Our screening laboratories feed microplates to readers and washers by hand, so runs stop when staff go home. We need a bench-top rotary microplate handler with plate towers, which carries plates from the towers to an instrument and back.

1. Volume is 150 machines a year, at a making cost of no more than 6,000 euros each.
2. It takes five batches, 30 plates each, run in stack order and kept apart before and after. A batch lifts off whole, without tools, with a pull of at most 70 N when its plates average 100 g.
3. Plates follow ANSI/SLAS: 127.76 x 85.48 mm, 14.35 mm high, 16 mm with a lid. Above a 2.41 mm flange the long sides are 80.5 to 82.3 mm apart. A lid's skirt stops 6 mm above the plate's underside. Plates come open or lidded and weigh up to 0.3 kg.
4. Instrument nests slide out, open from above, 200 to 700 mm above the bench, portrait or landscape. Allow 100 mm of adjustment in their distance from the machine. Place plates within 0.5 mm.
5. A plate gets from its tower to a nest half a turn away within 20 s.
6. The machine stands within 950 x 950 mm, is at most 1,100 mm high and weighs at most 60 kg without plates.
7. The arm may not press down with more than 200 N. It stops when our guard circuit opens. A power failure may drop neither arm nor plate.
8. It takes 100 to 240 V through a standard IEC lead, and commands through a nine-pin RS-232 socket.
9. Surfaces are wiped with 70% ethanol. A spilled plate, 30 ml, must not reach mains parts.
10. Electronics must be reachable without taking the arm off.
11. The maker is a small machine and sheet-metal shop with two fitters. No single tool may cost more than 8,000 euros.

The designer's answer:

**Where six stacks can stand**

Batches run in order, so plates can lie directly on each other and leave from the top. A plate that came back to its own stack would bury the next one, so it goes onto an empty rack, and five batches need six racks. Shelves would give access to any plate, which nobody asks for, and at about 25 mm a shelf 30 plates would need 750 mm. Thirty lidded plates in a stack need 480 mm. I make the shaft 535 mm high, which takes 33 lidded plates or 37 bare ones.

I consider three layouts. In a straight row, six racks 134 mm wide take 804 mm, but the nests lie outside the 950 mm patch, so the rail would have to overhang the instruments. A carousel must start and stop all six racks for each plate: five full ones at about 56 N and an empty one at 27 N are 31 kg, with open wells on board. A turning arm among fixed racks moves far less, and serves instruments around it. I choose that.

The racks stand three to a pod, on two pods at right angles. Three on one 313 mm radius would need about 32° each, because their inner ends are only 221 mm from the axis. I put the middle one at 375 mm instead. They then fit at 27° spacing with about 6 mm between floors, and the pods' wings stay short, which leaves bench for the instruments. The footprint is about 840 x 840 mm.

**Getting down into a rack**

The gripper must follow the stack to the floor. The rack's long sides are open for the fingers, and its inner guides leave 56 mm for the 50 mm wrist housing. The arm itself stays outside the rack, and a slide only 9.53 mm thick reaches in. It travels from 305 to 457 mm, which covers both rack radii and gives the instruments 152 mm of adjustment.

The lowest plate rests 177 mm above the bench. A carried plate must pass over a rack's carrying bail, which may have been left upright at 779 mm. A lift of 610 mm brings the plate's underside to 787 mm. With the carriage and bumpers this gives a 787 mm spine and a machine 999 mm high.

**A fast screw that will not hold**

Tower to nest takes three lift strokes. Half a turn takes about 3 s and the jaws 1.2 s, so each stroke may last 5.3 s. A 2 mm lead would hold the arm without a brake, but needs 305 turns a stroke, or about 3,500 rpm, where a long 8 mm screw whips and a stepper has little torque left. I use a 12 mm lead: 51 turns, 1,220 rpm for a 2.5 s stroke. With its upper end free the screw would whip near 600 rpm, so a bush in the top plate steadies it. The thread's slope is near 29°, so it runs back, and the motor needs a power-off brake.

The motor's 0.26 N m gives at most 2π x 260 / 12 = 136 N. With about 41 N of loaded arm, the static push is below 177 N. At the gripper's front edge, up to 512 mm out, that is 91 N m on the turning axis. Two 7008 angular contact bearings with centres 45 mm apart take it as about 2.0 kN each, against a static rating of over 10 kN. Spacers ground to one length keep the light preload that the pair is made with.

**Half a millimetre at the end of the arm**

A 10:1 gearhead with 6 arcmin of backlash, coupled straight to the column, would leave 0.80 mm of play at 457 mm. A 5:1 toothed belt after it cuts that to 0.16 mm, and a full motor step becomes 0.29 mm. Turning stops after 345°, with the dead angle over the rear panel, so ordinary cables can rise through the hollow spindle.

**Holding a plate by 3 mm**

Suction fails on open plates. Between the 2.41 mm flange and a lid's skirt at 6 mm there is room for a 3 mm neoprene pad, 0.3 mm above the flange. Bodies vary by 0.9 mm a side, and rigid fingers would either miss or crush. Mine are leaf springs, two legs 11 mm wide and 0.61 mm thick, free over 29.6 mm: 3EI/L³ gives 9 N/mm. One closing position then gives an estimated 11 to 19 N. At 11 N a 0.3 kg plate needs a friction coefficient of only 2.9 / 22 = 0.13. The 1 mm lead of the jaw screw should hold without power. The wrist turns 270° between its stops, enough for portrait and landscape.

**Racks that come off and return true**

Each rack has four extruded aluminium corners between a plate floor and a bent top frame. The corners carry their own screw ports. The shaft leaves the plate 0.42 to 0.46 mm a side at the floor and widens by 0.6 mm a side toward the top. Three levelling screws set it parallel to the lift. Two tapered pins, in a hole and a slot, centre it on a band only 1.2 mm high, so a tilted rack does not jam. It is free after 18 mm.

**What 150 a year and 8,000 euros a tool allow**

The decks, skirts and covers are large: a deck is over 600 mm across. Injection moulds of that size exceed the tool limit, so I thermoform them in ABS, with draft, radii and holes cut afterwards. The handles are small and there are 1,800 a year, which justifies a two-plate mould. The base joins a floor, two tongues and a bearing tower. Milled from solid it starts as a block 94 mm deep that is mostly cut away, so it is sand-cast in A356, with machining stock on the seats.

The pod frames are 9.53 mm aluminium plate on sawn bar legs. Each plate weighs about 2.5 kg. The same plates in steel would add some 10 kg to a machine that I estimate at 50. Brackets and metal covers are laser-cut and, where needed, bent. The arm beam, slide, carriage, gripper body and jaws are milled, because rails and bushes need true faces.

Motors, rails, screws, bearings, belt and supply are bought. Lift and reach share the 12 mm lead, the nut and the motor mount, which saves cost and spares.

**Liquid, mains and guards**

Mains enters a switched, fused inlet and ends at a potted 24 V supply in the base. No mains goes to the pods or the column. The base covers lap 3.5 mm below the floor's top over a kerb, and the turntable shields their central opening. The cover is split: the rear half slides out after four screws, with the column in place. The guard circuit is to cut the motors' relay and set the brake; the board's circuit for this is still to be designed.

**Order of assembly**

Supply, bearings, drive plate, spindle and belt go on the base first, then the rear panel, board and front cover. The pods are built separately, bolted on and levelled. Turntable, spine, rail, lift and the first rack follow. The head and arm are built on the bench and bolted to the carriage, then the column is closed. The service cover goes on, the other five racks are seated, and all six are levelled.

**Check against the brief**

1. Cost: not costed. Parts and hours have to be priced against the 6,000 euros before release. Thermoformed covers, bought drives and shared pieces serve it.
2. Five batches of 30, and an empty rack to receive plates: met, with room for 33 lidded plates a rack. Pull: 27 N for the rack and 29 N for the plates, 56 N of the 70 N allowed, met on estimated weight.
3. Plates: the pad fits the 2.41 to 6 mm band. Grip on the narrowest and widest bodies is to be tested.
4. Nest height: met, 177 to 787 mm for 200 to 700. Adjustment: met, 152 mm for 100. Both orientations: met, as they lie 90° apart and the wrist turns 270°. Placement within 0.5 mm: not met in the worst case, and to be tested. The jaws grip only the long sides, so a plate keeps its lengthwise play from the shaft, up to 0.42 + 0.6 = 1.02 mm either way at the top. Before release it needs end stops on the jaws or a centring seat on the way. The wrist gears' 0.12 mm of play at 20 mm radius is 0.46 mm at a plate's corner, 77 mm out, and the turn adds its 0.16 mm and its steps. From one end of the play to the other that is over 0.6 mm, so the wrist needs a split pinion before release, sprung to take up the gears' play. Its motor runs in sixteenth steps of 0.06 mm at that corner, because a full step is 0.97 mm there (1.8° / 2.5, 77 mm out); whether it can overcome the added friction and still stop closely enough has to be worked out.
5. Transfer: about 12 s by sum of moves, to be tested.
6. Footprint and height: met, 840 x 840 mm within 950 x 950, and 999 mm under 1,100. Mass: about 50 kg estimated, to be weighed.
7. Push: static force below 177 N where 200 N is allowed, met; impact is to be measured. Guard stop: the panel has an opening for its plug; the board's circuit is still to be designed and tested. Power failure: brake and jaw screw are to be tested under load.
8. Supply: met, with an IEC C14 inlet and a supply made for 100 to 240 V. Data socket: the panel has its opening; the socket belongs to the board's circuit, which is still to be designed.
9. Spill and ethanol: to be tested.
10. Access: met with the arm in place. Four screws bare the board and the lead end of the supply, though the supply's own two screws enter from under the base.
11. Tools: chosen to stay under the limit, not costed. The handle mould, extrusion dies, forming tools and casting pattern each need a quote before release. Fitters: that two can build 150 a year isn't shown; the assembly hours have to be worked out.

Weak spots remain. The brake can be freed by hand, and if it stayed free, an unsupported arm would fall from the top at an estimated 1 to 2 m/s, harder than its bumper takes; the operator must hold it. A hand can slip, so the button frees the brake only in short pulses, which let the arm down in small steps. Before the design is released, the board's circuit for these pulses has to be designed and their length found by test. Nothing latches the racks, and about 3 N sideways at the top tips an empty one over its floor's edge (27 x 67 / 541); less than that already rocks it off a levelling screw. A falling rack can hurt someone, so no machine may ship until each has a latch, opened by hand, that holds it down whichever way it is pushed. Its strength has to be worked out, and what it adds to the rack must stay within the 14 N that the pull has left. The single reach block sees up to 57 N m if the gripper's front edge, 320 mm beyond it, lands on an obstacle (177 x 0.32), which must be checked against its maker's rating. The model still lacks the wrist's split pinion, the plate's lengthwise centring and the rack latches.

design.py (build123d, millimetres) builds the pieces and their assembly, and ends with product, the parts list, where each made piece names the folder of its shop programs. Its other words: bodies: what moves as one, the first standing still; joins: how the copies of a body hold; joints: a tree, each at 0 in the pose drawn; after: joints that move first; stops: copies that meet at the end of a range; couples: gears, screws, belts and cables; followers: pushed along until they touch; springs: their two ends; cables: drawn only; order: each copy with the way it comes from, and how far; show: about six seconds of the product at work; in_place: wound, tied or threaded where it sits; carries: the load of its use; yearly: how many are made in a year; spec: the ratings, loads, sizes and flows of such a product. Part 1 of 4:

FILE: design.py
"""Rotary microplate handler: a turning column with lift, reach, wrist and gripper, and six lift-off racks on two pods."""
from functools import cache
from math import acos, cos, degrees, pi, radians, sin, tan

from build123d import *


X, Y, Z = Vector(1, 0, 0), Vector(0, 1, 0), Vector(0, 0, 1)
SIDES = (-1, 1)
UP = (Align.CENTER, Align.CENTER, Align.MIN)


def polar(r, angle):
    return r * cos(radians(angle)), r * sin(radians(angle))


def up(z):
    return Pos(0, 0, z)


def grid(w, h, x=0, y=0):
    return [(x + i * w / 2, y + j * h / 2) for i in SIDES for j in SIDES]


def on(way, level, points):
    """Places that face along an axis, at a level on it; points give the other two coordinates."""
    k = [abs(v) for v in way].index(1)
    return [Plane((*p[:k], level, *p[k:]), x_dir=Y if k == 0 else X, z_dir=way).location for p in points]


def at(*levels):
    """Each place of one list, within each place of the list before it."""
    places = [Pos()]
    for level in levels:
        places = [a * b for a in places for b in (level if isinstance(level, list) else [level])]
    return places


# Stock and fasteners; in the drives and on all that they move, screws and locknuts go in with medium threadlocker
STRIP, SHEET, BEND_R, THICK, THICK_BEND_R, PLATE_T, SKIN = 0.61, 1.52, 2, 3.04, 3.1, 9.53, 3
CLEAR = {2: 2.4, 2.5: 2.9, 3: 3.4, 4: 4.5, 5: 5.5, 6: 6.6, 8: 9}
PITCH = {2: 0.4, 2.5: 0.45, 3: 0.5, 4: 0.7, 5: 0.8, 6: 1, 8: 1.25}
CAP_HEAD = {2: 3.8, 2.5: 4.5, 3: 5.5, 4: 7, 5: 8.5, 6: 10, 8: 13}
HEX_KEY = {2: 1.5, 2.5: 2, 3: 2.5, 4: 3, 5: 4, 6: 5, 8: 6}
SENSOR_D, SENSOR_L, SENSOR_PITCH, SENSOR_GAP = 5, 25, 0.5, 0.5
BUMPER_H, BUSH_D, BUSH_L, SPACER_M3, WASHER_M3, WASHER_M4 = 8, 9, 20, 10, (3.2, 7, 0.5), (4.3, 9, 0.8)
EDGE_BREAK, CAST_BREAK = 0.4, 1  # chamfers on the cut edges that a hand meets; wider along a cast outline, which strays
PRESS = 0.02  # holes for m6 dowels are reamed so much under size
BUSHING_D, TIE_SEAT, TIE_TAP = 19, 2, 7  # cable bushings, which pass a crimped plug, and tie mounts
LIFT_CHAIN, REACH_CHAIN = (22.5, 15, 28), (15, 10, 18)  # energy chains: width, height, bend radius
CHAIN_END_L, CHAIN_SCREWS = 20, on(Z, 2, [(s * 3.5, 0) for s in SIDES])

# Rack: x points away from the column, the origin lies on the deck under the plate's middle
PLATE_L, PLATE_W, PLATE_H, PLATE_BODY_W, PLATE_FLANGE = 127.76, 85.48, 14.35, 82.1, 2.41  # ANSI/SLAS (SBS) microplate
NEST_L, NEST_W = 128.6, 86.4  # SBS nest, at the floor
FLARE, LEAD_IN, LEAD_IN_H = 0.6, 1.2, 8  # a side: the shaft widens toward its mouth, where posts and guides are bevelled
MOUTH = [size + 2 * (FLARE + LEAD_IN - 0.3) for size in (NEST_L, NEST_W)]  # the top frame overhangs the bevels by more than its screws' play
FLOOR_L, FLOOR_W, FLOOR_T = 184, 134, 6.35
FLOOR_NOTCH = (10, 44, 4)
POST_H, POST_R, POST_WALL, POST_WEB, POST_GROOVE = 535, 17.5, 2, 10.5, 4
GUIDE_LEG, GUIDE_T, PORT_D, PORT_TAP = 15, 11, 3.3, 14
POST_PORTS = [polar(11.5, 45 + s * 95) for s in SIDES]
GUIDE_PORTS = [(-10, 6.5), (6.5, -10), (6.5, 6.5)]
HANDLE_Z, HANDLE_PITCH, HANDLE_W, HANDLE_WALL = 379, 130, 25, 3
BOW_R, BOW_GAP, BOW_T = 216, 34, 10
TOP_Z, TOP_T, TOP_CHAMFER = FLOOR_T + POST_H, THICK, 1.5
LUG_X, LUG_Y, BAIL_L, BAIL_W, BAIL_R = 35, 73, 58, 13, 25
BAIL_UP, BAIL_TOE = 90, 9.5  # upright, a toe on each leg meets an ear of the top frame
PIVOT_D, PIVOT_L = 6, 4  # the screw's shoulder sets the wave washer's squeeze
WAVE_T = PIVOT_L - TOP_T
BAIL_ANGLES = [0, 0, 0, 32, 0, 0]
PIN_D, PIN_H, PIN_THREAD, PIN_RELIEF, PIN_SLOT, PIN_SPOTS = 12, 18, 8, (6.3, 2), 1.5, [(-83, s * 48) for s in SIDES]
PIN_NECK, PIN_BAND = 11, (SKIN + 1.6, SKIN + 2.8)  # only this narrow band fits the floor's hole, so a tilted rack can't jam
REST_H, REST_SPOTS = 0.5, [(-84, 0), (84, -44), (84, 44)]  # three levelling screws carry each rack clear of the deck
POST_FEET = [Pos(NEST_L / 2, s * NEST_W / 2, FLOOR_T) * Rot(Z=45 * s - 45) for s in SIDES]
POSTS, POST_TOPS = at(POST_FEET, Rot(-degrees(FLARE / POST_H), degrees(FLARE / POST_H), 0)), at(POST_FEET, Pos(FLARE, FLARE, POST_H))
GUIDES = at(Rot(Z=180), POSTS)
HANDLE = Plane((*polar(POST_R, 45), HANDLE_Z), x_dir=Z, z_dir=(1, 1, 0)).location
HANDLE_SCREWS = at(HANDLE, on(-Z, POST_GROOVE - POST_R, [(s * HANDLE_PITCH / 2, 0) for s in SIDES]))
FLOOR_SCREWS = at(POST_FEET, on(-Z, -FLOOR_T, POST_PORTS)) + at(Rot(Z=180), POST_FEET, on(-Z, -FLOOR_T, GUIDE_PORTS[:2]))
TOP_SCREWS = at(POST_TOPS, on(Z, TOP_T, POST_PORTS)) + at(Rot(Z=180), POST_TOPS, on(Z, TOP_T, GUIDE_PORTS[2:]))
PIVOT_Z = TOP_T + BAIL_W / 2
PIVOTS = [on(s * Y, s * LUG_Y, [(LUG_X, PIVOT_Z)])[0] for s in SIDES]

# Pod: x points along its nose, the origin lies on the bench under the column
POD_R, WING_R, NOSE_R, POD_CORNER, WING_ANGLE, NOSE_ANGLE = 153, 447, 523, 7.5, 45, 14
SECTORS = [(WING_R, WING_ANGLE), (NOSE_R, NOSE_ANGLE)]
DECK_Z, RIM_Z, DECK_DRAFT, SEAM = 170, 141, 8, 0.5
ROLL_R, ROLL_IN, ROLL_Z = 55, 50, 118
SKIRT_ROWS = [(33, 28), (124, 14), (135, 1.5), (139.5, 1)]  # height, inset from the deck's rim
SKIRT_WALLS = [(2.65, 0), (3.1, 0.8), (3.25, 0.3), (1.9, 2.8)]  # wall left by the draw, and the change of radius that thins its corners
FRAME_Z, FRAME_TOP, FRAME_T, CAST_DRAFT, CAST_STOCK = SKIRT_ROWS[0][0] + SKIN, DECK_Z - SKIN, PLATE_T, 1.5, 3
SEAT_ANGLE, INNER_SEAT, OUTER_SEAT = 27, 313, 375
SEATS = [Rot(Z=k * SEAT_ANGLE) * Pos(INNER_SEAT if k else OUTER_SEAT, 0, DECK_Z) for k in (-1, 0, 1)]
FOOT_R, FOOT_CENTRE, FOOT_NECK, FOOT_H, FOOT_FLATS, FOOT_FLATS_Z = 11.5, 7, 24, 54, 10, 18
LEG_BAR, LEG_PITCH = (44.45, 19.05), 20
FEET = [Rot(Z=a) * Pos(r, 0, FRAME_Z) * Rot(Y=180) for r, a in ((392, -37), (465, 0), (392, 37))]
DOCKS = [Pos(207, s * 50, FRAME_Z + 12) * Rot(180, 0, s * 90) for s in SIDES]
SEAT_PINS, SEAT_RESTS = at(SEATS, on(Z, -SKIN, PIN_SPOTS)), at(SEATS, on(Z, REST_H, REST_SPOTS))
DECK_SCREWS = at(SEATS, on(Z, 0, [(s * 54, 0) for s in SIDES]))
RECESS_LEAN = 2
RECESS = Pos(502, 0, 94) * Rot(Y=RECESS_LEAN) * Plane.YZ.location
SWITCH_HOLE, LAMP, LAMP_D = (22.2, 19.4), Pos(0, 17.5), 6.2
DRAIN, DRAIN_D, FOOT_HOLE = Pos(NOSE_R - 9.5, 0, RIM_Z), 8, 20
PODS = [Rot(Z=-90), Rot(Z=0)]
RACKS = at(PODS, SEATS, up(REST_H))

# Switch: z points out of the panel, the origin lies on the rocker's pivot. A sprung plunger snaps over the blade's greased ridge, and bridges blade and contact
ROCKER_TILT, STEM_D, STEM_L = 12, 5, 7
PLUNGER_D, PLUNGER_ARM, PLUNGER_LIFT = 3, 8.5, 1  # the arm runs from the pivot to the centre of the round tip, at rest
PLUNGER_Z, PLUNGER_Y = polar(PLUNGER_ARM, 180 - ROCKER_TILT)
SPRING_D, SPRING_WIRE, SPRING_RATE, SPRING_FREE, SPRING_L = 2.8, 0.35, 1.04, 10, 6
TAB_W, TAB_T, TAB_Y, TAB_END, RIDGE_SLOPE = 4.8, 0.8, 5, -19, 25  # quick-connect tabs, DIN 46244

# Base: x points to the rear, away from both pods
BASE = Rot(Z=135)
BASE_R, BASE_REAR, BASE_Z, TOWER_R, TOWER_Z, COLLAR_R = 150, 190, DOCKS[0].position.Z, 48, 130, 70
TONGUE_L, TONGUE_W, TONGUES = 232, 130, at(BASE.inverse(), PODS)
TONGUE_NOTCH = (TONGUE_L + 4, TONGUE_W + 8, 8)
KERB_IN, GUTTER_W, GUTTER_Z = 4, 14, BASE_Z - 4  # the covers lap down over the floor's edge, and spills run off the sides of the tongues
SPINDLE_D, SPINDLE_BORE, BEARING_D, BEARING_W, SPACER_H = 40, 20, 68, 15, 30
SPINDLE_SEAT, SPINDLE_RELIEF, SPINDLE_PITCH, SPINDLE_FLAT = SPINDLE_D + 0.01, 37.6, 1.5, 19
TOWER_BORE, TOWER_CHAMFER = BEARING_D - PRESS, 1  # N7
SPACERS = [(SPINDLE_D + 0.2, 48), (61, BEARING_D - 0.2)]  # bore, outside
SEAT_Z, NUT_RING = TOWER_Z - 2 * BEARING_W - SPACER_H, 5
NUT_Z = SEAT_Z - NUT_RING
WAIST_D, WAIST_CONE, WAISTS = 39.2, 2, [(NUT_Z - 2, SEAT_Z - 2), (SEAT_Z + BEARING_W + 3, TOWER_Z - BEARING_W - 3)]  # a lead-in before each bearing seat
DRIVE_Z, STANDOFF_H, SPOT_FACE = TOWER_Z + PLATE_T, 30, 0.5
COVER_FOOT, COVER_Z, COVER_DRAFT, COVER_R, COVER_HOLE, COVER_WINDOW = BASE_Z - 9, DRIVE_Z + STANDOFF_H + SKIN, 3, 10, 80, (118, 96, 8)
FLANGE_Z, FLANGE_D, TABLE_Z, TABLE_T, TABLE_D, SPIGOT_D = 158, 74, 176, 12.7, 250, 30
BELT_Z, BELT_W, BIG_TEETH, SMALL_TEETH, BELT_PITCH, BELT_CENTRES = 148, 9, 100, 20, 3, 94.25
PULLEY_D = [teeth * BELT_PITCH / pi - 0.76 for teeth in (BIG_TEETH, SMALL_TEETH)]  # over the teeth, HTD 3M
TURN, STOP_D, SLEEVE_D, STOP_Z, HUB_SCREW_Z = 345, 8, 12, 163.5, 143.5
STOP_R = (STOP_D + SLEEVE_D) / 2 / sin(radians(180 - TURN / 2))
TURN_MOTOR, TURN_SHAFT, MOTOR_SLOT = Pos(0, -BELT_CENTRES, TOWER_Z) * Rot(Z=45), 8, 4
HOME_ANGLE, HOME_R = 40, 54  # the vane covers the sensor through one half of the turn, and its edge is home
TURN_SENSOR = Pos(*polar(HOME_R, HOME_ANGLE), DRIVE_Z)
VANE_SCREWS = on(Z, FLANGE_Z, [polar(42, HOME_ANGLE + a) for a in (30, 150)])
SMALL_PULLEY_SCREWS = on(X, TURN_SHAFT / 2 + 3.5, [(0, HUB_SCREW_Z)]) + on(Y, TURN_SHAFT / 2 + 4, [(0, HUB_SCREW_Z)])
BASE_FEET = on(-Z, FRAME_Z, [(-125, 0), (158, -88), (158, 88)])
DRIVE_SCREWS = on(Z, DRIVE_Z, grid(58, 58))
STANDOFFS = on(Z, DRIVE_Z, [(-32, 90), (-95, 0), (-36, -116)])
SUPPLY, SUPPLY_SIZE = Pos(-10, 93, BASE_Z), (140, 32, 63)
SUPPLY_SCREWS = on(-Z, FRAME_Z - BASE_Z, [(s * 38.5, 0) for s in SIDES])
BOARD_Z, BOARD_L, BOARD_W, BOARD_T, BOARD_HOLES, BOARD_HOLE_D = 20, 114, 150, 1.6, grid(102, 138), 3.2
BOARD = Pos(124, 0, BASE_Z + BOARD_Z)
AXES, ENCODED = {"turn": -48, "lift": -20, "reach": 8, "wrist": 34, "grip": 56}, ["turn", "lift", "reach"]  # each driver's place across the board
SOCKETS = {"24 V": (38, 68), "switch": (24, 68), "brake": (24, -68), "lamp": (36, -68), "head sensors": (10, -68), **{f"{axis} motor": (-51, y) for axis, y in AXES.items()},
           **{f"{axis} encoder": (-2, AXES[axis]) for axis in ENCODED}, **{f"{axis} sensor": (14 * k - 35, -68) for k, axis in enumerate(ENCODED)}}
LOOM_HOLE, POD_HOLES, LOOM_GROOVE = Rot(Z=-60) * Pos(96, 0), at(TONGUES[1], [Pos(126, 0), Pos(205, 0)]), (26, 6)
NUT_WELL, LOOM_WELL = 72, 84  # the loom turns up into the spindle over the chamfered step between them
BASE_TIES = [Pos(74, -86, BASE_Z), TONGUES[1] * Pos(100, 0, BASE_Z)]
PANEL = Pos(BASE_REAR - SKIN - (BASE_Z - COVER_FOOT) * tan(radians(COVER_DRAFT)), 0, BASE_Z)
PANEL_W, PANEL_H, PANEL_LEAN, SERIAL_Y, STOP_LOOP_Y, RELEASE_Y = 142, 104, Rot(Y=-COVER_DRAFT), 34, -48, -30
PANEL_SCREWS = on(Z, THICK, [(-18, y) for y in (-48, 0, 48)])
INLET, EARTH = at(PANEL_LEAN, on(X, 0, [(27, 66), (-13, 66)]))
INLET_SCREWS, INLET_BODY, INLET_SWITCH = on(Z, 3, [(0, s * 20) for s in SIDES]), (47, 27), Pos(-14, 0, 1) * Rot(Z=90)
REAR_COVER_SCREWS = at(PANEL_LEAN, on(X, SKIN, grid(131, 56, 0, 58)))

# Column: x points along the arm, the origin lies on the turntable
HEADING = -90 - SEAT_ANGLE
COLUMN = Rot(Z=HEADING) * Pos(0, 0, TABLE_Z + TABLE_T)
FRONT, BACK, COLUMN_W, FACET, SLOT_W, SLOT_R = 52, -94.5, 150, 32, 60, 3
LIFT, LEAD, ARM_Z, CARRIAGE_H, CARRIAGE_T = 610, 12, 24, 145, 19
SPINE_H = ARM_Z + CARRIAGE_H + LIFT + BUMPER_H
SLOT_TOP, COVER_H, CAP_H, CAP_T = SPINE_H - 36, SPINE_H - 5, 31, 2
CAP_Z, CAP_CROWN_R, CAP_X = SPINE_H + PLATE_T + SPACER_M3, 500, -25
RAIL_W, RAIL_H, RAIL_PITCH, LIFT_RAIL_L, REACH_RAIL_L = 15, 10, 40, 780, 220  # miniature profile rails, size 15
BLOCK_H, BLOCK_L, BLOCK_W, BLOCK_PITCH, BLOCK_TAP = 16, 59, 32, 25, 4
MOTORS = {8: (20, 16, 2, 15, 2.5), 11: (28, 23, 2.5, 22, 3.5), 17: (42, 31, 3, 22, 4.5)}  # NEMA: square, hole pitch, hole, pilot, hole depth
MOUNT_SINK, HOUSING_SINK, CARRIAGE_SINK, SLIDE_SINK = 1.2, 1.7, 6.4, 3.5  # counterbores that keep screws off the floors of those holes
SPINE_X, SPINE_W, SPINE_WEB, SPINE_WALL, SPINE_STOCK = -CARRIAGE_T - BLOCK_H, 142, 6, 4, 0.5
SPINE_PORTS = grid(42, 126, (SPINE_X + BACK + SHEET) / 2)
TABLE_SCREWS, TABLE_EARTH = on(Z, 0, grid(40, 40)), Pos(30, 0)
BACK_SCREWS = on(-X, BACK - SHEET, [(s * 52, z) for s in SIDES for z in (30, 380, 730)])
MOUNT_EDGE, MOUNT_W, MOUNT_BUMPER = 25, 42, Pos(0, -16.5, PLATE_T)
MOUNT_SCREWS = on(-X, -MOUNT_EDGE, [(y, PLATE_T / 2) for y in (-3, 9)])
SCREW_X, SCREW_Y, EAR_Z = SPINE_X + MOUNT_EDGE, -50, 78
LIFT_MOTOR = Pos(SCREW_X, SCREW_Y, ARM_Z + EAR_Z - BUMPER_H - PLATE_T)
SCREW_D, LIFT_SCREW_L, REACH_SCREW_L = 8, 710, 186
LIFT_RAIL = Plane((SPINE_X, 0, SPINE_H / 2), x_dir=Z, z_dir=X).location
LIFT_BUMPER = on(-Z, 0, [(SCREW_X, 0)])[0]
LIFT_SENSOR = on(X, SPINE_X, [(24, SPINE_H - 14)])[0]
LOOM_Y, LOOM_ZS, BRACKET_Z = 42, (18, 512), 119
LOOP_Z = ARM_Z + BRACKET_Z + LIFT / 2
SPINE_CHAIN = Plane((SPINE_X, LOOM_Y, LOOP_Z), x_dir=-Z, z_dir=X).location
SPINE_BUSHINGS, SPINE_TIES, TABLE_TIES = on(X, SPINE_X, [(LOOM_Y, z) for z in LOOM_ZS]), on(X, SPINE_X, [(LOOM_Y, LOOP_Z + 24)]), on(Z, 0, [(-8, 38)])
CAP_SCREWS = on(Z, CAP_T, [(CAP_X + s * 25, 0) for s in SIDES])

# Arm: the origin lies at the foot of the carriage's front face
ARM = COLUMN * Pos(0, 0, ARM_Z)
REACH_MIN, REACH_MAX = 305, 457
BEAM_L, BEAM_H, BEAM_Y, RAIL_Z = 226, 107.95, -PLATE_T / 2 - 13, 68
SLIDE_X, SLIDE_H, SLIDE_SEAT = BUMPER_H + INNER_SEAT - REACH_MIN, 38.1, 1.5
SEAT_ROOM = 0.25  # between the rail block and the lower shoulder of its seat
SLIDE_Y, SLIDE_Z = BEAM_Y + BLOCK_H - SLIDE_SEAT + PLATE_T / 2, RAIL_Z - SLIDE_H / 2
ARM_START, ARM_SIDE, NUT_BLOCK_T, NUT_BLOCK_YS, NUT_D = 56, 31, 19, (-7, 27), 10.2
REACH_AXIS = (BEAM_Y + MOUNT_EDGE, 22.5)
REACH_MOTOR = Plane((2 * BUMPER_H + REACH_MAX - REACH_MIN + NUT_BLOCK_T + PLATE_T, *REACH_AXIS), x_dir=Y, z_dir=-X).location
REACH_RAIL, REACH_BLOCK = on(Y, BEAM_Y, [(REACH_RAIL_L / 2 + 1, RAIL_Z), (SLIDE_X + 29, RAIL_Z)])
REACH_BUMPER, REACH_SENSOR = on(X, 0, [(-1, 32)]) + on(Y, BEAM_Y, [(23, REACH_AXIS[1])])  # the nut block's side covers the sensor from its inner stop to home
LIFT_BLOCKS = [Plane((SPINE_X, 0, z), x_dir=Z, z_dir=X).location for z in (30, CARRIAGE_H - 30)]
LIFT_NUT = Pos(SCREW_X, SCREW_Y, EAR_Z) * Rot(180, 0, 90)
REACH_NUT = on(X, SLIDE_X + NUT_BLOCK_T, [REACH_AXIS])[0]
NUT_SCREWS = on(Z, 3.5, [(s * 8, 0) for s in SIDES])
BEAM_SCREWS = on(-X, -CARRIAGE_T, [(BEAM_Y - PLATE_T / 2, z) for z in (12, 54, 96)])
BEAM_DOWELS = on(X, 0, [(BEAM_Y - PLATE_T / 2, z) for z in (30, 72)])
NUT_BLOCK_SCREWS = on(Y, NUT_BLOCK_YS[1], [(SLIDE_X + 8, z) for z in (58, 71)])
CARRIAGE_TIES, BEAM_TIES = on(X, 0, [(0, 126)]), on(Y, BEAM_Y, [(110, 44)])
SLIDE_TIES = on(Y, SLIDE_Y + PLATE_T / 2, [(90, 80)]) + on(Z, SLIDE_Z + SLIDE_H, [(215, SLIDE_Y)])
BRACKET_X, BRACKET_SCREWS = SPINE_X + 2 * LIFT_CHAIN[2], on(Y, SLOT_W / 2 - 2, [(-CARRIAGE_T / 2, BRACKET_Z + s * 7) for s in SIDES])
CARRIAGE_CHAIN = Plane((BRACKET_X, LOOM_Y, BRACKET_Z), x_dir=-Z, z_dir=X).location
CHAIN_Y, CHAIN_Z = BEAM_Y + 2 * REACH_CHAIN[2], 96.5
BEAM_CHAIN, SLIDE_CHAIN = on(Y, BEAM_Y, [(96, CHAIN_Z)]) + on(Y, CHAIN_Y, [(SLIDE_X + 12, CHAIN_Z)])
ARM_COVER_SCREWS = [p for way, z in ((Z, BEAM_H), (-Z, 0)) for p in on(way, z, [(x, BEAM_Y - PLATE_T / 2) for x in (70, 212)])]

# Wrist and gripper: the origin lies on the wrist axis, under its housing
HOUSING_L, HOUSING_W, HOUSING_H, LAP, POCKET_H, HOOD_H = 72, 50, 26, 26, 11, 68
HEAD = ARM * Pos(INNER_SEAT, 0, SLIDE_Z - HOUSING_H)
MODULE, WHEEL_TEETH, PINION_TEETH, BACKLASH, TEETH_Z = 0.8, 50, 20, 0.06, (1, 7)
WRIST, WRIST_STOP_R, WRIST_D, WRIST_BEARING_D, WRIST_BEARING_W = 135, 14.5, 15, 24, 5
WRIST_SEAT, WRIST_RELIEF, WRIST_PITCH, WRIST_BORE, WRIST_SPIGOT, PINION_BORE = WRIST_D + 0.003, 13.4, 1, 10, 16, 5
WRIST_SEAT_Z, WRIST_NUT_Z, WRIST_TOP = HOUSING_H - 2 * WRIST_BEARING_W, HOUSING_H + 3, HOUSING_H + 10
FLAG_Z, FLAG_Y, WRIST_SENSOR_R, GROOVE_Z, WRIST_PIN = 9.5, -9, 16, 14, Pos(-WRIST_STOP_R, 0)
PINION_X = -MODULE * (WHEEL_TEETH + PINION_TEETH) / 2
PINION, PINION_SCREW = Pos(PINION_X, 0, 0) * Rot(Z=180 / PINION_TEETH), on(X, 6, [(0, 11.5)])
WRIST_MOTOR = Pos(PINION_X, 0, HOUSING_H) * Rot(X=180)
RETAINERS = on(Z, HOUSING_H, [(0, s * 15.5) for s in SIDES])
HEAD_SCREWS = on(-Z, 0, [(-66, SLIDE_Y), (-54, SLIDE_Y)])
HOOD_SCREWS = on(-Z, 0, [(-60, s * 19) for s in SIDES])
GEAR_COVER_SCREWS = on(-Z, 0, [(-20, s * 21) for s in SIDES])
HEAD_BOARD, HEAD_BOARD_SIZE, HEAD_BOARD_HOLES = Pos(-50, 0, HOUSING_H + SLIDE_H + SPACER_M3), (36, 26), [(-13, SLIDE_Y), (-2, SLIDE_Y)]
HEAD_SOCKETS = {"wrist loom": (-12, 9), "grip loom": (-2, 9), "sensor loom": (10, 9), "wrist motor": (-12, -9), "grip motor": (-2, -9),
                "wrist sensor": (10, -9), "grip sensor": (10, -3), "plate sensor": (10, 3)}
BODY_L, BODY_W, BODY_TOP, BODY_ROOF, BODY_BOTTOM, BODY_WALL = 74, 46.5, -4.5, -10.5, -37, 6
BODY_SCREWS, BODY_TIES = on(-Z, BODY_ROOF, [(s * 13, -s * 6) for s in SIDES]), on(-Y, -BODY_W / 2, [(29, BODY_ROOF)])
TRAY_SCREWS = on(-Z, BODY_BOTTOM, [(s * 33, 0) for s in SIDES])
GRIP_Z, GRIP_LEAD, GRIP_OPEN, ROD_D, ROD_X, CLIP_T = -26, 1, 6, 6, 27, 0.7
PAD_SIZE, PAD_T, PAD_SQUEEZE, JAW_T = (60, 3, 1), 3, 0.15, 16
PAD_Z = RACKS[0].position.Z + FLOOR_T + PLATE_FLANGE + 0.3 + PAD_SIZE[1] / 2 - HEAD.position.Z - GRIP_Z  # between the plate's flange and the skirt of an SBS lid
KNEE_Z, FINGER_LEG, FINGER_LEAN, FINGER_FREE = -13, 11, 2, 7  # the fingers are leaf springs, bent so much further than they sit on a plate
KNEE, SHIN = Pos(0, KNEE_Z) * Rot(X=FINGER_LEAN), KNEE_Z - PAD_Z
JAW_Y = PLATE_BODY_W / 2 + PAD_T - PAD_SQUEEZE + SHIN * sin(radians(FINGER_LEAN))
GRIP_SHUT = BODY_W / 2 + CLIP_T + BUSH_L - JAW_Y
JAWS = [Plane((0, s * JAW_Y, GRIP_Z), x_dir=-s * X, z_dir=s * Y).location for s in SIDES]
JAW_BUSHES = on(Z, 0, [(s * ROD_X, 0) for s in SIDES])
JAW_NUT_SCREWS = on(Z, 2.5, [(s * 6, 0) for s in SIDES])
FINGER_SCREWS = on(Z, STRIP, [(s * 14.5, 4.5) for s in SIDES])
RODS = on(Y, 0, [(s * ROD_X, GRIP_Z) for s in SIDES])
CLIPS = [Plane((0, 0, s * y), x_dir=-Y, z_dir=s * Z).location for y in (BODY_W / 2, JAW_Y + GRIP_OPEN) for s in SIDES]
GRIP_MOTOR = on(Y, BODY_W / 2 - BODY_WALL, [(0, GRIP_Z)])[0]
GRIP_SENSOR = on(Y, BODY_W / 2, [(14.5, GRIP_Z)])[0]
PLATE_SENSOR = on(-Z, BODY_ROOF, [(45, 0)])[0]


# Features that many pieces share
def drill(places, d, depth=None):
    with Locations(*at(places)):
        Hole(d / 2, depth)


def counterbore(places, m, depth):
    with Locations(*at(places)):
        CounterBoreHole(CLEAR[m] / 2, CAP_HEAD[m] / 2 + 0.5, depth)


def countersink(places, m):
    with Locations(*at(places)):
        CounterSinkHole(CLEAR[m] / 2, 1.12 * m, counter_sink_angle=90)


def block(xs, ys, zs, mode=Mode.ADD):
    with Locations((xs[0], ys[0], zs[0])):
        Box(xs[1] - xs[0], ys[1] - ys[0], zs[1] - zs[0], align=Align.MIN, mode=mode)


def both(size):
    return -size / 2, size / 2


def turned(start, steps, bore=0, edge=0):
    """A round body along z, from start through steps of (diameter, end), with its end corners chamfered."""
    starts = [start] + [z for _, z in steps]
    corners = [(d / 2, z) for (d, z1), z0 in zip(steps, starts) for z in (z0, z1)]
    with BuildPart() as body:
        with BuildSketch(Plane.XZ) as section:
            Polygon((bore / 2, start), *corners, (bore / 2, starts[-1]), align=None)
            if edge:
                chamfer([section.vertices().sort_by_distance((*p, 0))[0] for p in (corners[0], corners[-1])], edge)
        revolve(axis=Axis.Z)
    return body.part


def bent(points, t=SHEET, r=BEND_R):
    """The section of a bent sheet whose middle line runs through the points."""
    with BuildSketch() as section:
        with BuildLine():
            FilletPolyline(*points, radius=r + t / 2)
        trace(line_width=t)
    return section.sketch


def gear(teeth):
    """A 20 degree involute spur gear, with a tooth on x."""
    pitch = MODULE * teeth / 2
    base, root, tip = pitch * cos(radians(20)), pitch - 1.25 * MODULE, pitch + MODULE
    roll = lambda r: tan(acos(min(base / r, 1))) - acos(min(base / r, 1))
    flank = lambda r, k, s: polar(r, 360 * k / teeth + s * degrees(pi / 2 / teeth - BACKLASH / 2 / pitch + roll(pitch) - roll(r)))
    with BuildPart() as wheel:
        with BuildSketch(Plane.XY.offset(TEETH_Z[0])):
            with BuildLine():
                for k in range(teeth):
                    ThreePointArc(*[flank(r, k, -1) for r in (root, pitch, tip)])
                    Line(flank(tip, k, -1), flank(tip, k, 1))
                    ThreePointArc(*[flank(r, k, 1) for r in (tip, pitch, root)])
                    Line(flank(root, k, 1), flank(root, k + 1, -1))
            make_face()
        extrude(amount=TEETH_Z[1] - TEETH_Z[0])
    return wheel.part


def motor_holes(nema, z=0):
    return on(Z, z, grid(MOTORS[nema][1], MOTORS[nema][1]))


def rail_holes(length, z=0):
    return on(Z, z, [((k - length // RAIL_PITCH / 2) * RAIL_PITCH, 0) for k in range(length // RAIL_PITCH + 1)])


def rail_screws(length):
    """From each end, every second hole takes a screw."""
    holes = rail_holes(length, RAIL_H - 4.5)
    return [hole for k, hole in enumerate(holes) if min(k, len(holes) - 1 - k) % 2 == 0]


def block_holes(z=0):
    return on(Z, BLOCK_H + z, grid(BLOCK_PITCH, BLOCK_PITCH))


# Rack
def make_rack_floor():
    with BuildPart() as floor:
        with BuildSketch() as plan:
            Rectangle(FLOOR_L, FLOOR_W)
            fillet(plan.vertices().group_by(Axis.X)[-1], 24)
            fillet(plan.vertices().group_by(Axis.X)[0], 12)
        extrude(amount=FLOOR_T)
        with BuildSketch(), Locations((FLOOR_L / 2, 0)):
            RectangleRounded(2 * FLOOR_NOTCH[0], FLOOR_NOTCH[1], 4)
        extrude(amount=FLOOR_NOTCH[2], mode=Mode.SUBTRACT)
        drill(Pos(*PIN_SPOTS[0]), PIN_D)
        with BuildSketch(), Locations(PIN_SPOTS[1]):  # the slot takes up the pins' pitch
            SlotCenterToCenter(PIN_SLOT, PIN_D, rotation=90)
        extrude(amount=FLOOR_T, mode=Mode.SUBTRACT)
        countersink(FLOOR_SCREWS, 4)
    return floor.part


def lead_in():
    """What is milled from the top of a post's or a guide's corner."""
    with BuildPart() as funnel:
        for z, lead in ((POST_H - LEAD_IN_H, 0), (POST_H, LEAD_IN)):
            with BuildSketch(Plane.XY.offset(z)), Locations((lead, lead)):
                Rectangle(2 * POST_R, 2 * POST_R, align=Align.MAX)
        loft()
    return funnel.part


def make_post():
    """A hollow round profile, notched for the plate's corner; the handle screws go from its groove through its web."""
    with BuildSketch() as outside:
        Circle(POST_R)
        Rectangle(POST_R, POST_R, align=Align.MAX, mode=Mode.SUBTRACT)
        Rectangle(2 * POST_GROOVE, 9, rotation=45, mode=Mode.SUBTRACT)
        with Locations(polar(-POST_GROOVE, 45)):
            Rectangle(2 * POST_GROOVE, 9, rotation=45, mode=Mode.SUBTRACT)
        fillet(outside.vertices().filter_by(lambda v: min(v.X, v.Y) < 1 - POST_R), 1)
    with BuildSketch() as hollow:
        add(outside.sketch)
        offset(amount=-POST_WALL)
        Rectangle(2 * POST_R, POST_WEB, rotation=45, mode=Mode.SUBTRACT)
        with Locations(*POST_PORTS):
            Circle(4.5, mode=Mode.SUBTRACT)
    with BuildPart() as post:
        with BuildSketch():
            add(outside.sketch)
            add(hollow.faces().sort_by(SortBy.AREA)[-2:], mode=Mode.SUBTRACT)
            with Locations(*POST_PORTS):
                Circle(PORT_D / 2, mode=Mode.SUBTRACT)
        extrude(amount=POST_H)
        add(lead_in(), mode=Mode.SUBTRACT)
        drill(on(-Z, 0, POST_PORTS) + on(Z, POST_H, POST_PORTS), 4, PORT_TAP)
        drill(HANDLE_SCREWS, CLEAR[4])
    return post.part


def make_guide():
    """A fluted corner profile with three open screw ports."""
    with BuildPart() as guide:
        with BuildSketch() as section:
            with Locations((GUIDE_T, GUIDE_T)):
                Rectangle(GUIDE_LEG + GUIDE_T, GUIDE_LEG + GUIDE_T, align=Align.MAX)
            Rectangle(GUIDE_LEG, GUIDE_LEG, align=Align.MAX, mode=Mode.SUBTRACT)
            fillet(section.vertices(), 1)
            Circle(1.5, mode=Mode.SUBTRACT)
            with Locations(Pos(GUIDE_T, -2), Pos(-2, GUIDE_T) * Rot(Z=90)):
                SlotOverall(16, 7, mode=Mode.SUBTRACT)
            with Locations(*[Pos(*port) * Rot(Z=way) for port, way in zip(GUIDE_PORTS, (180, -90, 45))]):
                Circle(PORT_D / 2, mode=Mode.SUBTRACT)
                Rectangle(8, 1.8, align=(Align.MIN, Align.CENTER), mode=Mode.SUBTRACT)
        extrude(amount=POST_H)
        add(lead_in(), mode=Mode.SUBTRACT)
        drill(on(-Z, 0, GUIDE_PORTS[:2]) + on(Z, POST_H, GUIDE_PORTS[2:]), 4, PORT_TAP)
    return guide.part


def top_frame_blank():
    """Open at the rear for the arm and at the sides for the fingers; two lugs carry the bail, and two ears stop it."""
    with BuildPart() as frame:
        with BuildSketch() as plan:
            with Locations((LUG_X + BAIL_L, 0)):
                Rectangle(172, 130, align=(Align.MAX, Align.CENTER))
            fillet(plan.vertices().group_by(Axis.X)[-1], 24)
            fillet(plan.vertices().group_by(Axis.X)[0], 12)
            with Locations((LUG_X + BAIL_TOE, 0)):
                Rectangle(8, 2 * (LUG_Y + PIVOT_L), align=(Align.MIN, Align.CENTER))
            fillet(plan.vertices().filter_by(lambda v: abs(v.Y) > LUG_Y).group_by(Axis.X)[-1], 4)
        extrude(amount=TOP_T)
        with BuildSketch(Plane.YZ.offset(LUG_X)):
            y, z = LUG_Y - TOP_T / 2, TOP_T + BAIL_W
            add(bent([(-y, z), (-y, TOP_T / 2), (y, TOP_T / 2), (y, z)], TOP_T, THICK_BEND_R))
        extrude(amount=6, both=True)
        fillet(frame.edges().filter_by(Axis.Y).group_by(Axis.Z)[-1], 4)
        with BuildSketch():
            Rectangle(*MOUTH)
            RectangleRounded(90, 116, 4)
            Rectangle(NEST_L, NEST_W + 2 * (FLARE - GUIDE_LEG), align=(Align.MAX, Align.CENTER))
            with Locations(*grid(*MOUTH)):
                Circle(2.5)
        extrude(amount=TOP_T, mode=Mode.SUBTRACT)
        drill(at(Pos(0, 0, -TOP_Z), TOP_SCREWS), CLEAR[4])
    return frame.part


def make_top_frame():
    with BuildPart() as frame:
        add(top_frame_blank())
        for lead in (0, TOP_CHAMFER):
            with BuildSketch(Plane.XY.offset(TOP_T - TOP_CHAMFER + lead)):
                Rectangle(*[size + 2 * lead for size in MOUTH])
        loft(mode=Mode.SUBTRACT)
        drill(PIVOTS, 4.2, 2 * TOP_T)
    return frame.part


def make_bail():
    with BuildPart() as bail:
        with BuildSketch():
            x, y = BAIL_L - TOP_T / 2, LUG_Y + WAVE_T + TOP_T / 2
            add(bent([(-BAIL_W, -y), (x, -y), (x, y), (-BAIL_W, y)], TOP_T, BAIL_R))
        extrude(amount=BAIL_W, both=True)
        with BuildSketch(Plane.XZ) as side:
            heel, top = -BAIL_TOE - 1, BAIL_W / 2
            Polygon((heel, top), (heel, -BAIL_TOE), (heel + 6, -BAIL_TOE), (heel + 9, -top), (2 * BAIL_L, -top), (2 * BAIL_L, top), align=None)
            fillet(side.vertices().sort_by_distance((heel, top, 0))[0], 8)
        extrude(amount=2 * LUG_Y, both=True, mode=Mode.INTERSECT)
        drill(Rot(X=90), PIVOT_D + 0.3)
    return bail.part


def bow(rise):
    """The cylinder on which a handle's grip is bowed, so far above its underside."""
    return Solid.make_cylinder(BOW_R + rise, 200, Plane((0, -100, BOW_GAP - BOW_R), x_dir=-Z, z_dir=Y))


def handle_grip(wall=0):
    with BuildPart() as grip:
        with BuildSketch(Plane.XY.offset(15)):
            SlotCenterToCenter(HANDLE_PITCH, HANDLE_W + 0.5 - 2 * wall)
        extrude(amount=BOW_GAP, taper=1)
        add(bow(BOW_T - wall), mode=Mode.INTERSECT)
        fillet(grip.faces().sort_by(Axis.Z)[-1].edges(), 4.5 - wall)
        add(bow(-wall), mode=Mode.SUBTRACT)
    return grip.part


def make_handle():
    """A bowed grip on two saddled feet, all cored from behind."""
    with BuildPart() as feet:
        with Locations((0, 0, -5)), PolarLocations(HANDLE_PITCH / 2, 2):
            Cone(11.5, 12.3, 45, align=UP)
    with BuildPart() as cores:
        with Locations((0, 0, -5)), PolarLocations(HANDLE_PITCH / 2, 2):
            Cone(9.5, 9, 45, align=UP)
            Cone(4.2, 4.7, 45, align=UP, mode=Mode.SUBTRACT)
            Cone(1.8, 1.4, 45, align=UP)
        add(bow(BOW_T - HANDLE_WALL - 0.5), mode=Mode.INTERSECT)
    with BuildPart() as handle:
        add(handle_grip())
        add(feet.part & bow(1))
        add(cores.part, mode=Mode.SUBTRACT)
        add(handle_grip(HANDLE_WALL) - feet.part, mode=Mode.SUBTRACT)
        with Locations((0, 0, -POST_R)):
            Cylinder(POST_R, 2 * HANDLE_PITCH, rotation=(0, 90, 0), mode=Mode.SUBTRACT)
    return handle.part


# Pod
def wedge(angle, inset):
    apex, (x, y) = inset / sin(radians(angle)), polar(800, angle)
    return Face(Wire.make_polygon([(apex, 0), (apex + x, -y), (apex + x, y)]))


def pod_plan(inset, rim=0, corner=POD_CORNER, nook=POD_CORNER):
    """The pod's outline, set in all round, and by rim more along its outer arcs."""
    with BuildSketch() as plan:
        for r, angle in SECTORS:
            add(Rot(Z=180) * Face(Wire.make_circle(r - inset - rim)) & wedge(angle, inset))
        add(Rot(Z=180) * Face(Wire.make_circle(POD_R + inset)), mode=Mode.SUBTRACT)
        corners = plan.vertices().sort_by_distance((WING_R - inset - rim - 30, 0, 0))
        fillet(corners[:2], nook)
        fillet([plan.vertices().sort_by_distance(v)[0] for v in corners[2:]], corner)
    return plan.face()


def deck_body(wall=0):
    """The deck as a solid, or the room under its skin, running on past the rim."""
    sectors, low, lean = [], RIM_Z - 8, tan(radians(DECK_DRAFT))
    for (r, angle), inner in zip(SECTORS, (POD_R + wall, INNER_SEAT)):
        with BuildPart() as sector:
            with BuildSketch(Plane.XZ.rotated((0, 0, -90))):
                with Locations((r - ROLL_IN, ROLL_Z)):
                    Circle(ROLL_R - wall)
                Polygon((inner + (low - RIM_Z) * lean, low), (r - ROLL_IN, low), (r - ROLL_IN, DECK_Z), (inner + (DECK_Z - RIM_Z) * lean, DECK_Z), align=None)
                with Locations((0, low)):
                    Rectangle(2 * r, DECK_Z - wall - low, align=Align.MIN, mode=Mode.INTERSECT)
            revolve(axis=Axis.Z, revolution_arc=180)
            for s in SIDES:
                split(bisect_by=Plane(Rot(Z=s * angle) * Pos(0, -s * (SEAM + wall), RIM_Z) * Rot(X=s * (90 + DECK_DRAFT))))
            fillet(sector.edges().filter_by(lambda e: e.center().Z > low + 1), 6 - wall)
        sectors.append(sector.part)
    return sectors[0] + sectors[1]


def make_deck():
    with BuildPart() as deck:
        add(deck_body())
        split(bisect_by=Plane.XY.offset(RIM_Z))
        add(deck_body(SKIN), mode=Mode.SUBTRACT)
        drill(SEAT_PINS, PIN_D + 1)
        drill(SEAT_RESTS, CLEAR[8])
        countersink(DECK_SCREWS, 3)
    return deck.part


def skirt_body(main, wall=0):
    """The skirt as a solid, or the room inside it, running on past the rim; the main pod's has a recess for the switch."""
    with BuildPart() as body:
        rows = zip(SKIRT_ROWS, SKIRT_WALLS if wall else [(0, 0)] * 4, (wall, wall / 2, wall / 2, 2 * wall))
        loft([up(z + rise) * pod_plan(inset + t, 0, POD_CORNER - t - thin, POD_CORNER + t + thin) for (z, inset), (t, thin), rise in rows], ruled=True)
        fillet(body.faces().sort_by(Axis.Z)[0].edges(), 5 - 0.9 * wall)
        if main:
            with BuildSketch(Plane(RECESS).offset(-wall)), Locations((0, -2)):
                RectangleRounded(34 + 1.25 * wall, 52 + 1.25 * wall, 4 + wall / 2)
            extrude(amount=12, taper=-30, mode=Mode.SUBTRACT)
    return body.part


def make_skirt(main=False):
    with BuildPart() as skirt:
        add(skirt_body(main))
        add(skirt_body(main, SKIN), mode=Mode.SUBTRACT)
        with BuildSketch():  # the base's tongue comes in here
            RectangleRounded(2 * TONGUE_NOTCH[0], *TONGUE_NOTCH[1:])
        extrude(amount=BASE_Z + 2, mode=Mode.SUBTRACT)
        drill(FEET, FOOT_HOLE, 2 * SKIN)
        drill(at(FEET, Pos(LEG_PITCH, 0)), CLEAR[5], 2 * SKIN)
        drill(DRAIN, DRAIN_D, 20)
        if main:
            with Locations(RECESS):
                Box(*SWITCH_HOLE, 4 * SKIN, mode=Mode.SUBTRACT)
            drill(at(RECESS, on(Z, 0, grid(*SWITCH_HOLE))), 2.5, 2 * SKIN)
            drill(RECESS * LAMP, LAMP_D, 2 * SKIN)
    return skirt.part


def make_main_skirt():
    return make_skirt(main=True)


def leg_screws(leg):
    return on(-Z, leg.position.Z - FRAME_TOP, [(0, 0), (LEG_PITCH, 0)])


LEG_SCREWS = [leg * screw for leg in FEET + DOCKS for screw in leg_screws(leg)]


def make_pod_frame():
    """The seat plate, which stands on five legs"""
    with BuildPart() as frame:
        with BuildSketch(Plane.XY.offset(FRAME_TOP)):
            add(pod_plan(15, 20))
        extrude(amount=-FRAME_T)
        drill(SEATS, 90)
        countersink(LEG_SCREWS, 6)
        drill(SEAT_PINS + SEAT_RESTS, PIN_THREAD)
        drill(DECK_SCREWS, 3)
    return frame.part


def pod_leg(place, second_hole):
    """A length of flat bar; its lower end takes an M8 foot or screw, and the skirt's screw or a dowel"""
    with BuildPart() as leg:
        with Locations((LEG_PITCH / 2, 0)):
            Box(*LEG_BAR, FRAME_TOP - FRAME_T - place.position.Z, align=(Align.CENTER, Align.CENTER, Align.MAX))
        drill(Pos(), 8, 26)
        drill(Pos(LEG_PITCH, 0), second_hole, 14)
        drill(leg_screws(place), 6, FRAME_T + 15)
    return leg.part


def make_foot_leg():
    return pod_leg(FEET[0], 5)


def make_dock_leg():
    return pod_leg(DOCKS[0], 6.2)


def make_foot():
    """A ball foot with a flat sole, a neck with 10 mm spanner flats, and an M8 stud."""
    with BuildPart() as foot:
        with Locations((0, 0, FOOT_CENTRE)):
            Sphere(FOOT_R)
        split(bisect_by=Plane.XY)
        add(turned(10, [(12, FOOT_NECK), (8, FOOT_H)]))
        chamfer(foot.edges().sort_by(Axis.Z)[-1], 1)
        with Locations(*[(0, s * (FOOT_FLATS / 2 + 3), FOOT_FLATS_Z) for s in SIDES]):
            Box(20, 6, 10, align=UP, mode=Mode.SUBTRACT)
    return foot.part


def make_locating_pin():
    with BuildPart() as pin:
        add(turned(-FRAME_T, [(PIN_THREAD, -PIN_RELIEF[1]), (PIN_RELIEF[0], 0), (PIN_NECK, PIN_BAND[0]), (PIN_D - 0.1, PIN_BAND[1])]))
        chamfer(pin.edges().sort_by(Axis.Z)[0], 0.8)
        with Locations((0, 0, PIN_BAND[1])):
            Cone(PIN_D / 2 - 0.05, 3.5, SKIN + PIN_H - PIN_BAND[1], align=UP)
        drill(on(Y, 0, [(0, 10)]), 2.5)  # for a tommy bar
    return pin.part


# Base
def base_plan(inset=0):
    with BuildSketch() as plan:
        Polygon(*[(x, s * y) for s in SIDES for x, y in ((0, BASE_R), (60, BASE_R), (BASE_REAR, 92))[::-s]], align=None)
        fillet(plan.vertices().filter_by_position(Axis.X, 1, BASE_REAR), 30)
        Circle(BASE_R)
        if inset:
            offset(amount=-inset)
    return plan.face()


def base_casting(stock=0):
    """A floor with a tongue for each pod, and the bearing tower."""
    with BuildPart() as casting:
        with BuildSketch(Plane.XY.offset(FRAME_Z - stock)) as plan:
            add(base_plan())
            with Locations(*at(TONGUES, Pos(TONGUE_L, 0))):
                RectangleRounded(TONGUE_W, TONGUE_W, 8, align=(Align.MAX, Align.CENTER))
            fillet(plan.vertices().filter_by(lambda v: v.X < -1 and Vector(v).length < BASE_R + 1), 8)
        extrude(amount=BASE_Z + CAST_STOCK - FRAME_Z + stock, taper=CAST_DRAFT)
        with Locations((0, 0, BASE_Z)):
            Cone(TOWER_R + 2, TOWER_R, TOWER_Z - BASE_Z + stock, align=UP)
        fillet(casting.faces().filter_by(Axis.Z).sort_by(Axis.Z)[1].inner_wires()[0].edges(), 6)
        with Locations((0, 0, FRAME_Z - stock)):
            Cone(30, 32, TOWER_Z - FRAME_Z + 2 * stock, align=UP, mode=Mode.SUBTRACT)
    return casting.part


def make_base():
    with BuildPart() as base:
        add(base_casting())
        chamfer(base.faces().sort_by(Axis.Z)[0].outer_wire().edges(), CAST_BREAK)
        add(turned(BASE_Z, [(4 * BASE_R, TOWER_Z)], 2 * COLLAR_R), mode=Mode.SUBTRACT)
        with Locations((0, 0, TOWER_Z)):
            CounterSinkHole(TOWER_BORE / 2, TOWER_BORE / 2 + TOWER_CHAMFER, TOWER_Z - SEAT_Z, 90)
        with BuildSketch(Plane.XY.offset(GUTTER_Z)):
            add(base_plan(KERB_IN - GUTTER_W))
            add(base_plan(KERB_IN), mode=Mode.SUBTRACT)
        extrude(amount=BASE_Z - GUTTER_Z, mode=Mode.SUBTRACT)
        floor = base.faces().filter_by_position(Axis.Z, BASE_Z - 1, BASE_Z + 1).sort_by(SortBy.AREA)[-1]
        chamfer(floor.outer_wire().edges(), EDGE_BREAK)
        with BuildSketch(Plane.XY.offset(FRAME_Z)):
            SlotCenterPoint(LOOM_HOLE.position / 2, LOOM_HOLE.position, LOOM_GROOVE[0])
            Circle(LOOM_WELL / 2)
            with Locations(*POD_HOLES):
                Circle(LOOM_GROOVE[0] / 2)
        extrude(amount=LOOM_GROOVE[1], mode=Mode.SUBTRACT)
        drill([LOOM_HOLE, *POD_HOLES], BUSHING_D)
        drill(BASE_TIES, 3, TIE_TAP)
        with Locations(up(FRAME_Z + LOOM_GROOVE[1]) * Rot(X=180)):  # the socket goes over the whole locknut
            CounterSinkHole(NUT_WELL / 2, NUT_WELL / 2 + EDGE_BREAK, NUT_Z - FRAME_Z - LOOM_GROOVE[1], 90)
        chamfer(base.faces().sort_by(Axis.Z)[0].inner_wires().edges(), EDGE_BREAK)
        drill(DRIVE_SCREWS, 5, PLATE_T + 15)
        drill(BASE_FEET, 8)
        drill(at(TONGUES, DOCKS), CLEAR[8])
        drill(at(TONGUES, DOCKS, Pos(LEG_PITCH, 0)), 6 - PRESS)
        drill(at(SUPPLY, SUPPLY_SCREWS), CLEAR[3])
        drill(at(PANEL, PANEL_SCREWS), 4)
        drill(at(BOARD, on(Z, 0, BOARD_HOLES)), 3)
    return base.part


def base_cover_body(wall=0):
    with BuildPart() as body:
        with BuildSketch(Plane.XY.offset(COVER_FOOT)):
            add(base_plan(wall))
        extrude(amount=COVER_Z - wall - COVER_FOOT, taper=COVER_DRAFT)
        fillet(body.faces().sort_by(Axis.Z)[-1].edges(), COVER_R - wall)
    return body.part


def cover_half(side):
    with BuildPart() as half:
        add(base_cover_body())
        split(bisect_by=Plane.XY.offset(GUTTER_Z + 0.5))
        add(base_cover_body(SKIN), mode=Mode.SUBTRACT)
        drill(Pos(), COVER_HOLE)
        split(bisect_by=Plane((side * SEAM, 0, 0), z_dir=side * X))
    return half.part


def make_base_cover():
    """The half that lies between the pods."""
    with BuildPart() as cover:
        add(cover_half(-1))
        drill(STANDOFFS, 5)
        drill(at(STANDOFFS, up(STANDOFF_H + SKIN)), 9, SPOT_FACE)
    return cover.part


def make_service_cover():
    """The rear half: with four screws out of the rear panel, it slides out from under the turntable."""
    with BuildPart() as cover:
        add(cover_half(1))
        with BuildSketch(Plane(PANEL * PANEL_LEAN * Plane.YZ.location)):
            RectangleRounded(COVER_WINDOW[0], 2 * COVER_WINDOW[1], COVER_WINDOW[2])
        extrude(amount=2 * SKIN, both=True, mode=Mode.SUBTRACT)
        drill(at(PANEL, REAR_COVER_SCREWS), CLEAR[3], 2 * SKIN)
        drill(at(PANEL, REAR_COVER_SCREWS, up(1)), 7, 1 + SPOT_FACE)
    return cover.part


def drive_plate_blank():
    """Retains the outer bearing rings; the motor slides in its slots to tension the belt."""
    with BuildPart() as plate:
        with BuildSketch(Plane.XY.offset(TOWER_Z)) as plan:
            Polygon((94, 0), (60, 60), (-36, 104), (-108, 0), (-46, -128), (46, -128), align=None)
            fillet(plan.vertices(), 12)
            with Locations((0, -BELT_CENTRES)):
                SlotCenterToCenter(MOTOR_SLOT, MOTORS[17][3] + 1, rotation=90, mode=Mode.SUBTRACT)
        extrude(amount=PLATE_T)
        drill(Pos(), 62)
    return plate.part

def make_drive_plate():
    with BuildPart() as plate:
        add(drive_plate_blank())
        with BuildSketch(Plane(TURN_MOTOR)), Locations(*motor_holes(17)):
            SlotCenterToCenter(MOTOR_SLOT, MOTOR_SLOT, rotation=45)
        extrude(amount=PLATE_T, mode=Mode.SUBTRACT)
        drill(DRIVE_SCREWS, CLEAR[5])
        drill(STANDOFFS, 4)
        drill(Pos(STOP_R, 0), STOP_D - PRESS)
        drill(TURN_SENSOR, SENSOR_D)
    return plate.part


def make_spindle():
    """Hollow for the cables; k5 seats for two 7008 bearings, and M40 x 1.5 for a KM8 nut."""
    with BuildPart() as spindle:
        steps = [(SPINDLE_D, NUT_Z - 2), (SPINDLE_RELIEF, NUT_Z + 1), (SPINDLE_SEAT, FLANGE_Z), (FLANGE_D, TABLE_Z), (SPIGOT_D - 0.04, TABLE_Z + 5)]
        add(turned(NUT_Z - 12, steps, SPINDLE_BORE, 1))
        with BuildSketch(Plane.XZ):
            for low, high in WAISTS:
                Polygon((SPINDLE_SEAT / 2, low), (SPINDLE_SEAT / 2, high), (WAIST_D / 2, high - WAIST_CONE), (WAIST_D / 2, low + WAIST_CONE), align=None)
        revolve(axis=Axis.Z, mode=Mode.SUBTRACT)
        block((SPINDLE_FLAT, SPINDLE_D), both(20), (HUB_SCREW_Z - 5, HUB_SCREW_Z + 5), Mode.SUBTRACT)
        drill(on(X, FLANGE_D / 2, [(0, STOP_Z)]), STOP_D - PRESS, 18)
        drill(at(up(TABLE_Z), TABLE_SCREWS), 6)
    return spindle.part


def make_inner_spacer(stock=0):
    """Its collar centres it in the outer spacer; both are ground to one length, so the locknut gives the bearing pair its preload."""
    bore, outside = SPACERS[0]
    return turned(-stock, [(outside, SPACER_H / 2 - 2), (SPACERS[1][0] - 1, SPACER_H / 2 + 2), (outside, SPACER_H + stock)], bore, 0.5)


def make_outer_spacer(stock=0):
    return turned(-stock, [(SPACERS[1][1], SPACER_H + stock)], SPACERS[1][0], 0.5)


def make_home_vane():
    with BuildPart() as vane:
        add(turned(FLANGE_Z, [(2 * HOME_R + 8, FLANGE_Z + SHEET)], FLANGE_D + 1))
        split(bisect_by=Plane((0, 0, 0), z_dir=polar(1, HOME_ANGLE + 90)))
        drill(VANE_SCREWS, CLEAR[3])
    return vane.part


def make_rear_panel():
    """It leans against the inside of the service cover."""
    with BuildPart() as panel:
        with BuildSketch(Plane.XZ):
            add(bent([(-26, THICK / 2), *[(-THICK / 2 - z * tan(radians(COVER_DRAFT)), z) for z in (THICK / 2, PANEL_H)]], THICK, THICK_BEND_R))
        extrude(amount=PANEL_W / 2, both=True)
        with Locations(*[(0, s * PANEL_W / 2) for s in SIDES]):
            Box(60, 18, 24, mode=Mode.SUBTRACT)
        with Locations(INLET):  # IEC 60320 C14 inlet with switch and fuse drawer
            Box(*[size + 0.5 for size in INLET_BODY], 8, mode=Mode.SUBTRACT)
        with BuildSketch(Plane(PANEL_LEAN * Plane.YZ.location)):
            with Locations((SERIAL_Y, BOARD_Z + 8)):  # DE-9 serial socket
                Rectangle(33, 16)
            with Locations((STOP_LOOP_Y, BOARD_Z + 7)):  # plug of the stop loop
                Rectangle(12, 14)
            with Locations((RELEASE_Y, BOARD_Z + 5.5)):  # brake release button
                RectangleRounded(10.5, 9, 1)
            with Locations((-38, 72)), GridLocations(0, 9, 1, 4):
                SlotOverall(30, 4)
        extrude(amount=2 * THICK, both=True, mode=Mode.SUBTRACT)
        drill(at(INLET, INLET_SCREWS), CLEAR[3])
        drill(REAR_COVER_SCREWS, 3)
        drill(PANEL_SCREWS + [EARTH * up(1)], CLEAR[4], 2 * THICK)
    return panel.part


def make_controller_board():
    with BuildPart() as board:
        Box(BOARD_L, BOARD_W, BOARD_T, align=UP)
        drill(on(Z, 0, BOARD_HOLES + [(BOARD_L / 2 - 5, SERIAL_Y + s * 12.5) for s in SIDES]), BOARD_HOLE_D)
    return board.part


# Column
def make_turntable(edge=EDGE_BREAK):
    with BuildPart() as table:
        add(turned(-TABLE_T, [(TABLE_D, 0)], SPIGOT_D, edge))
        counterbore(TABLE_SCREWS, 6, 6.5)
        drill(TABLE_TIES, 3, TIE_TAP)
        drill(TABLE_EARTH, 4)
        countersink(on(-Z, -TABLE_T, SPINE_PORTS), 5)
    return table.part
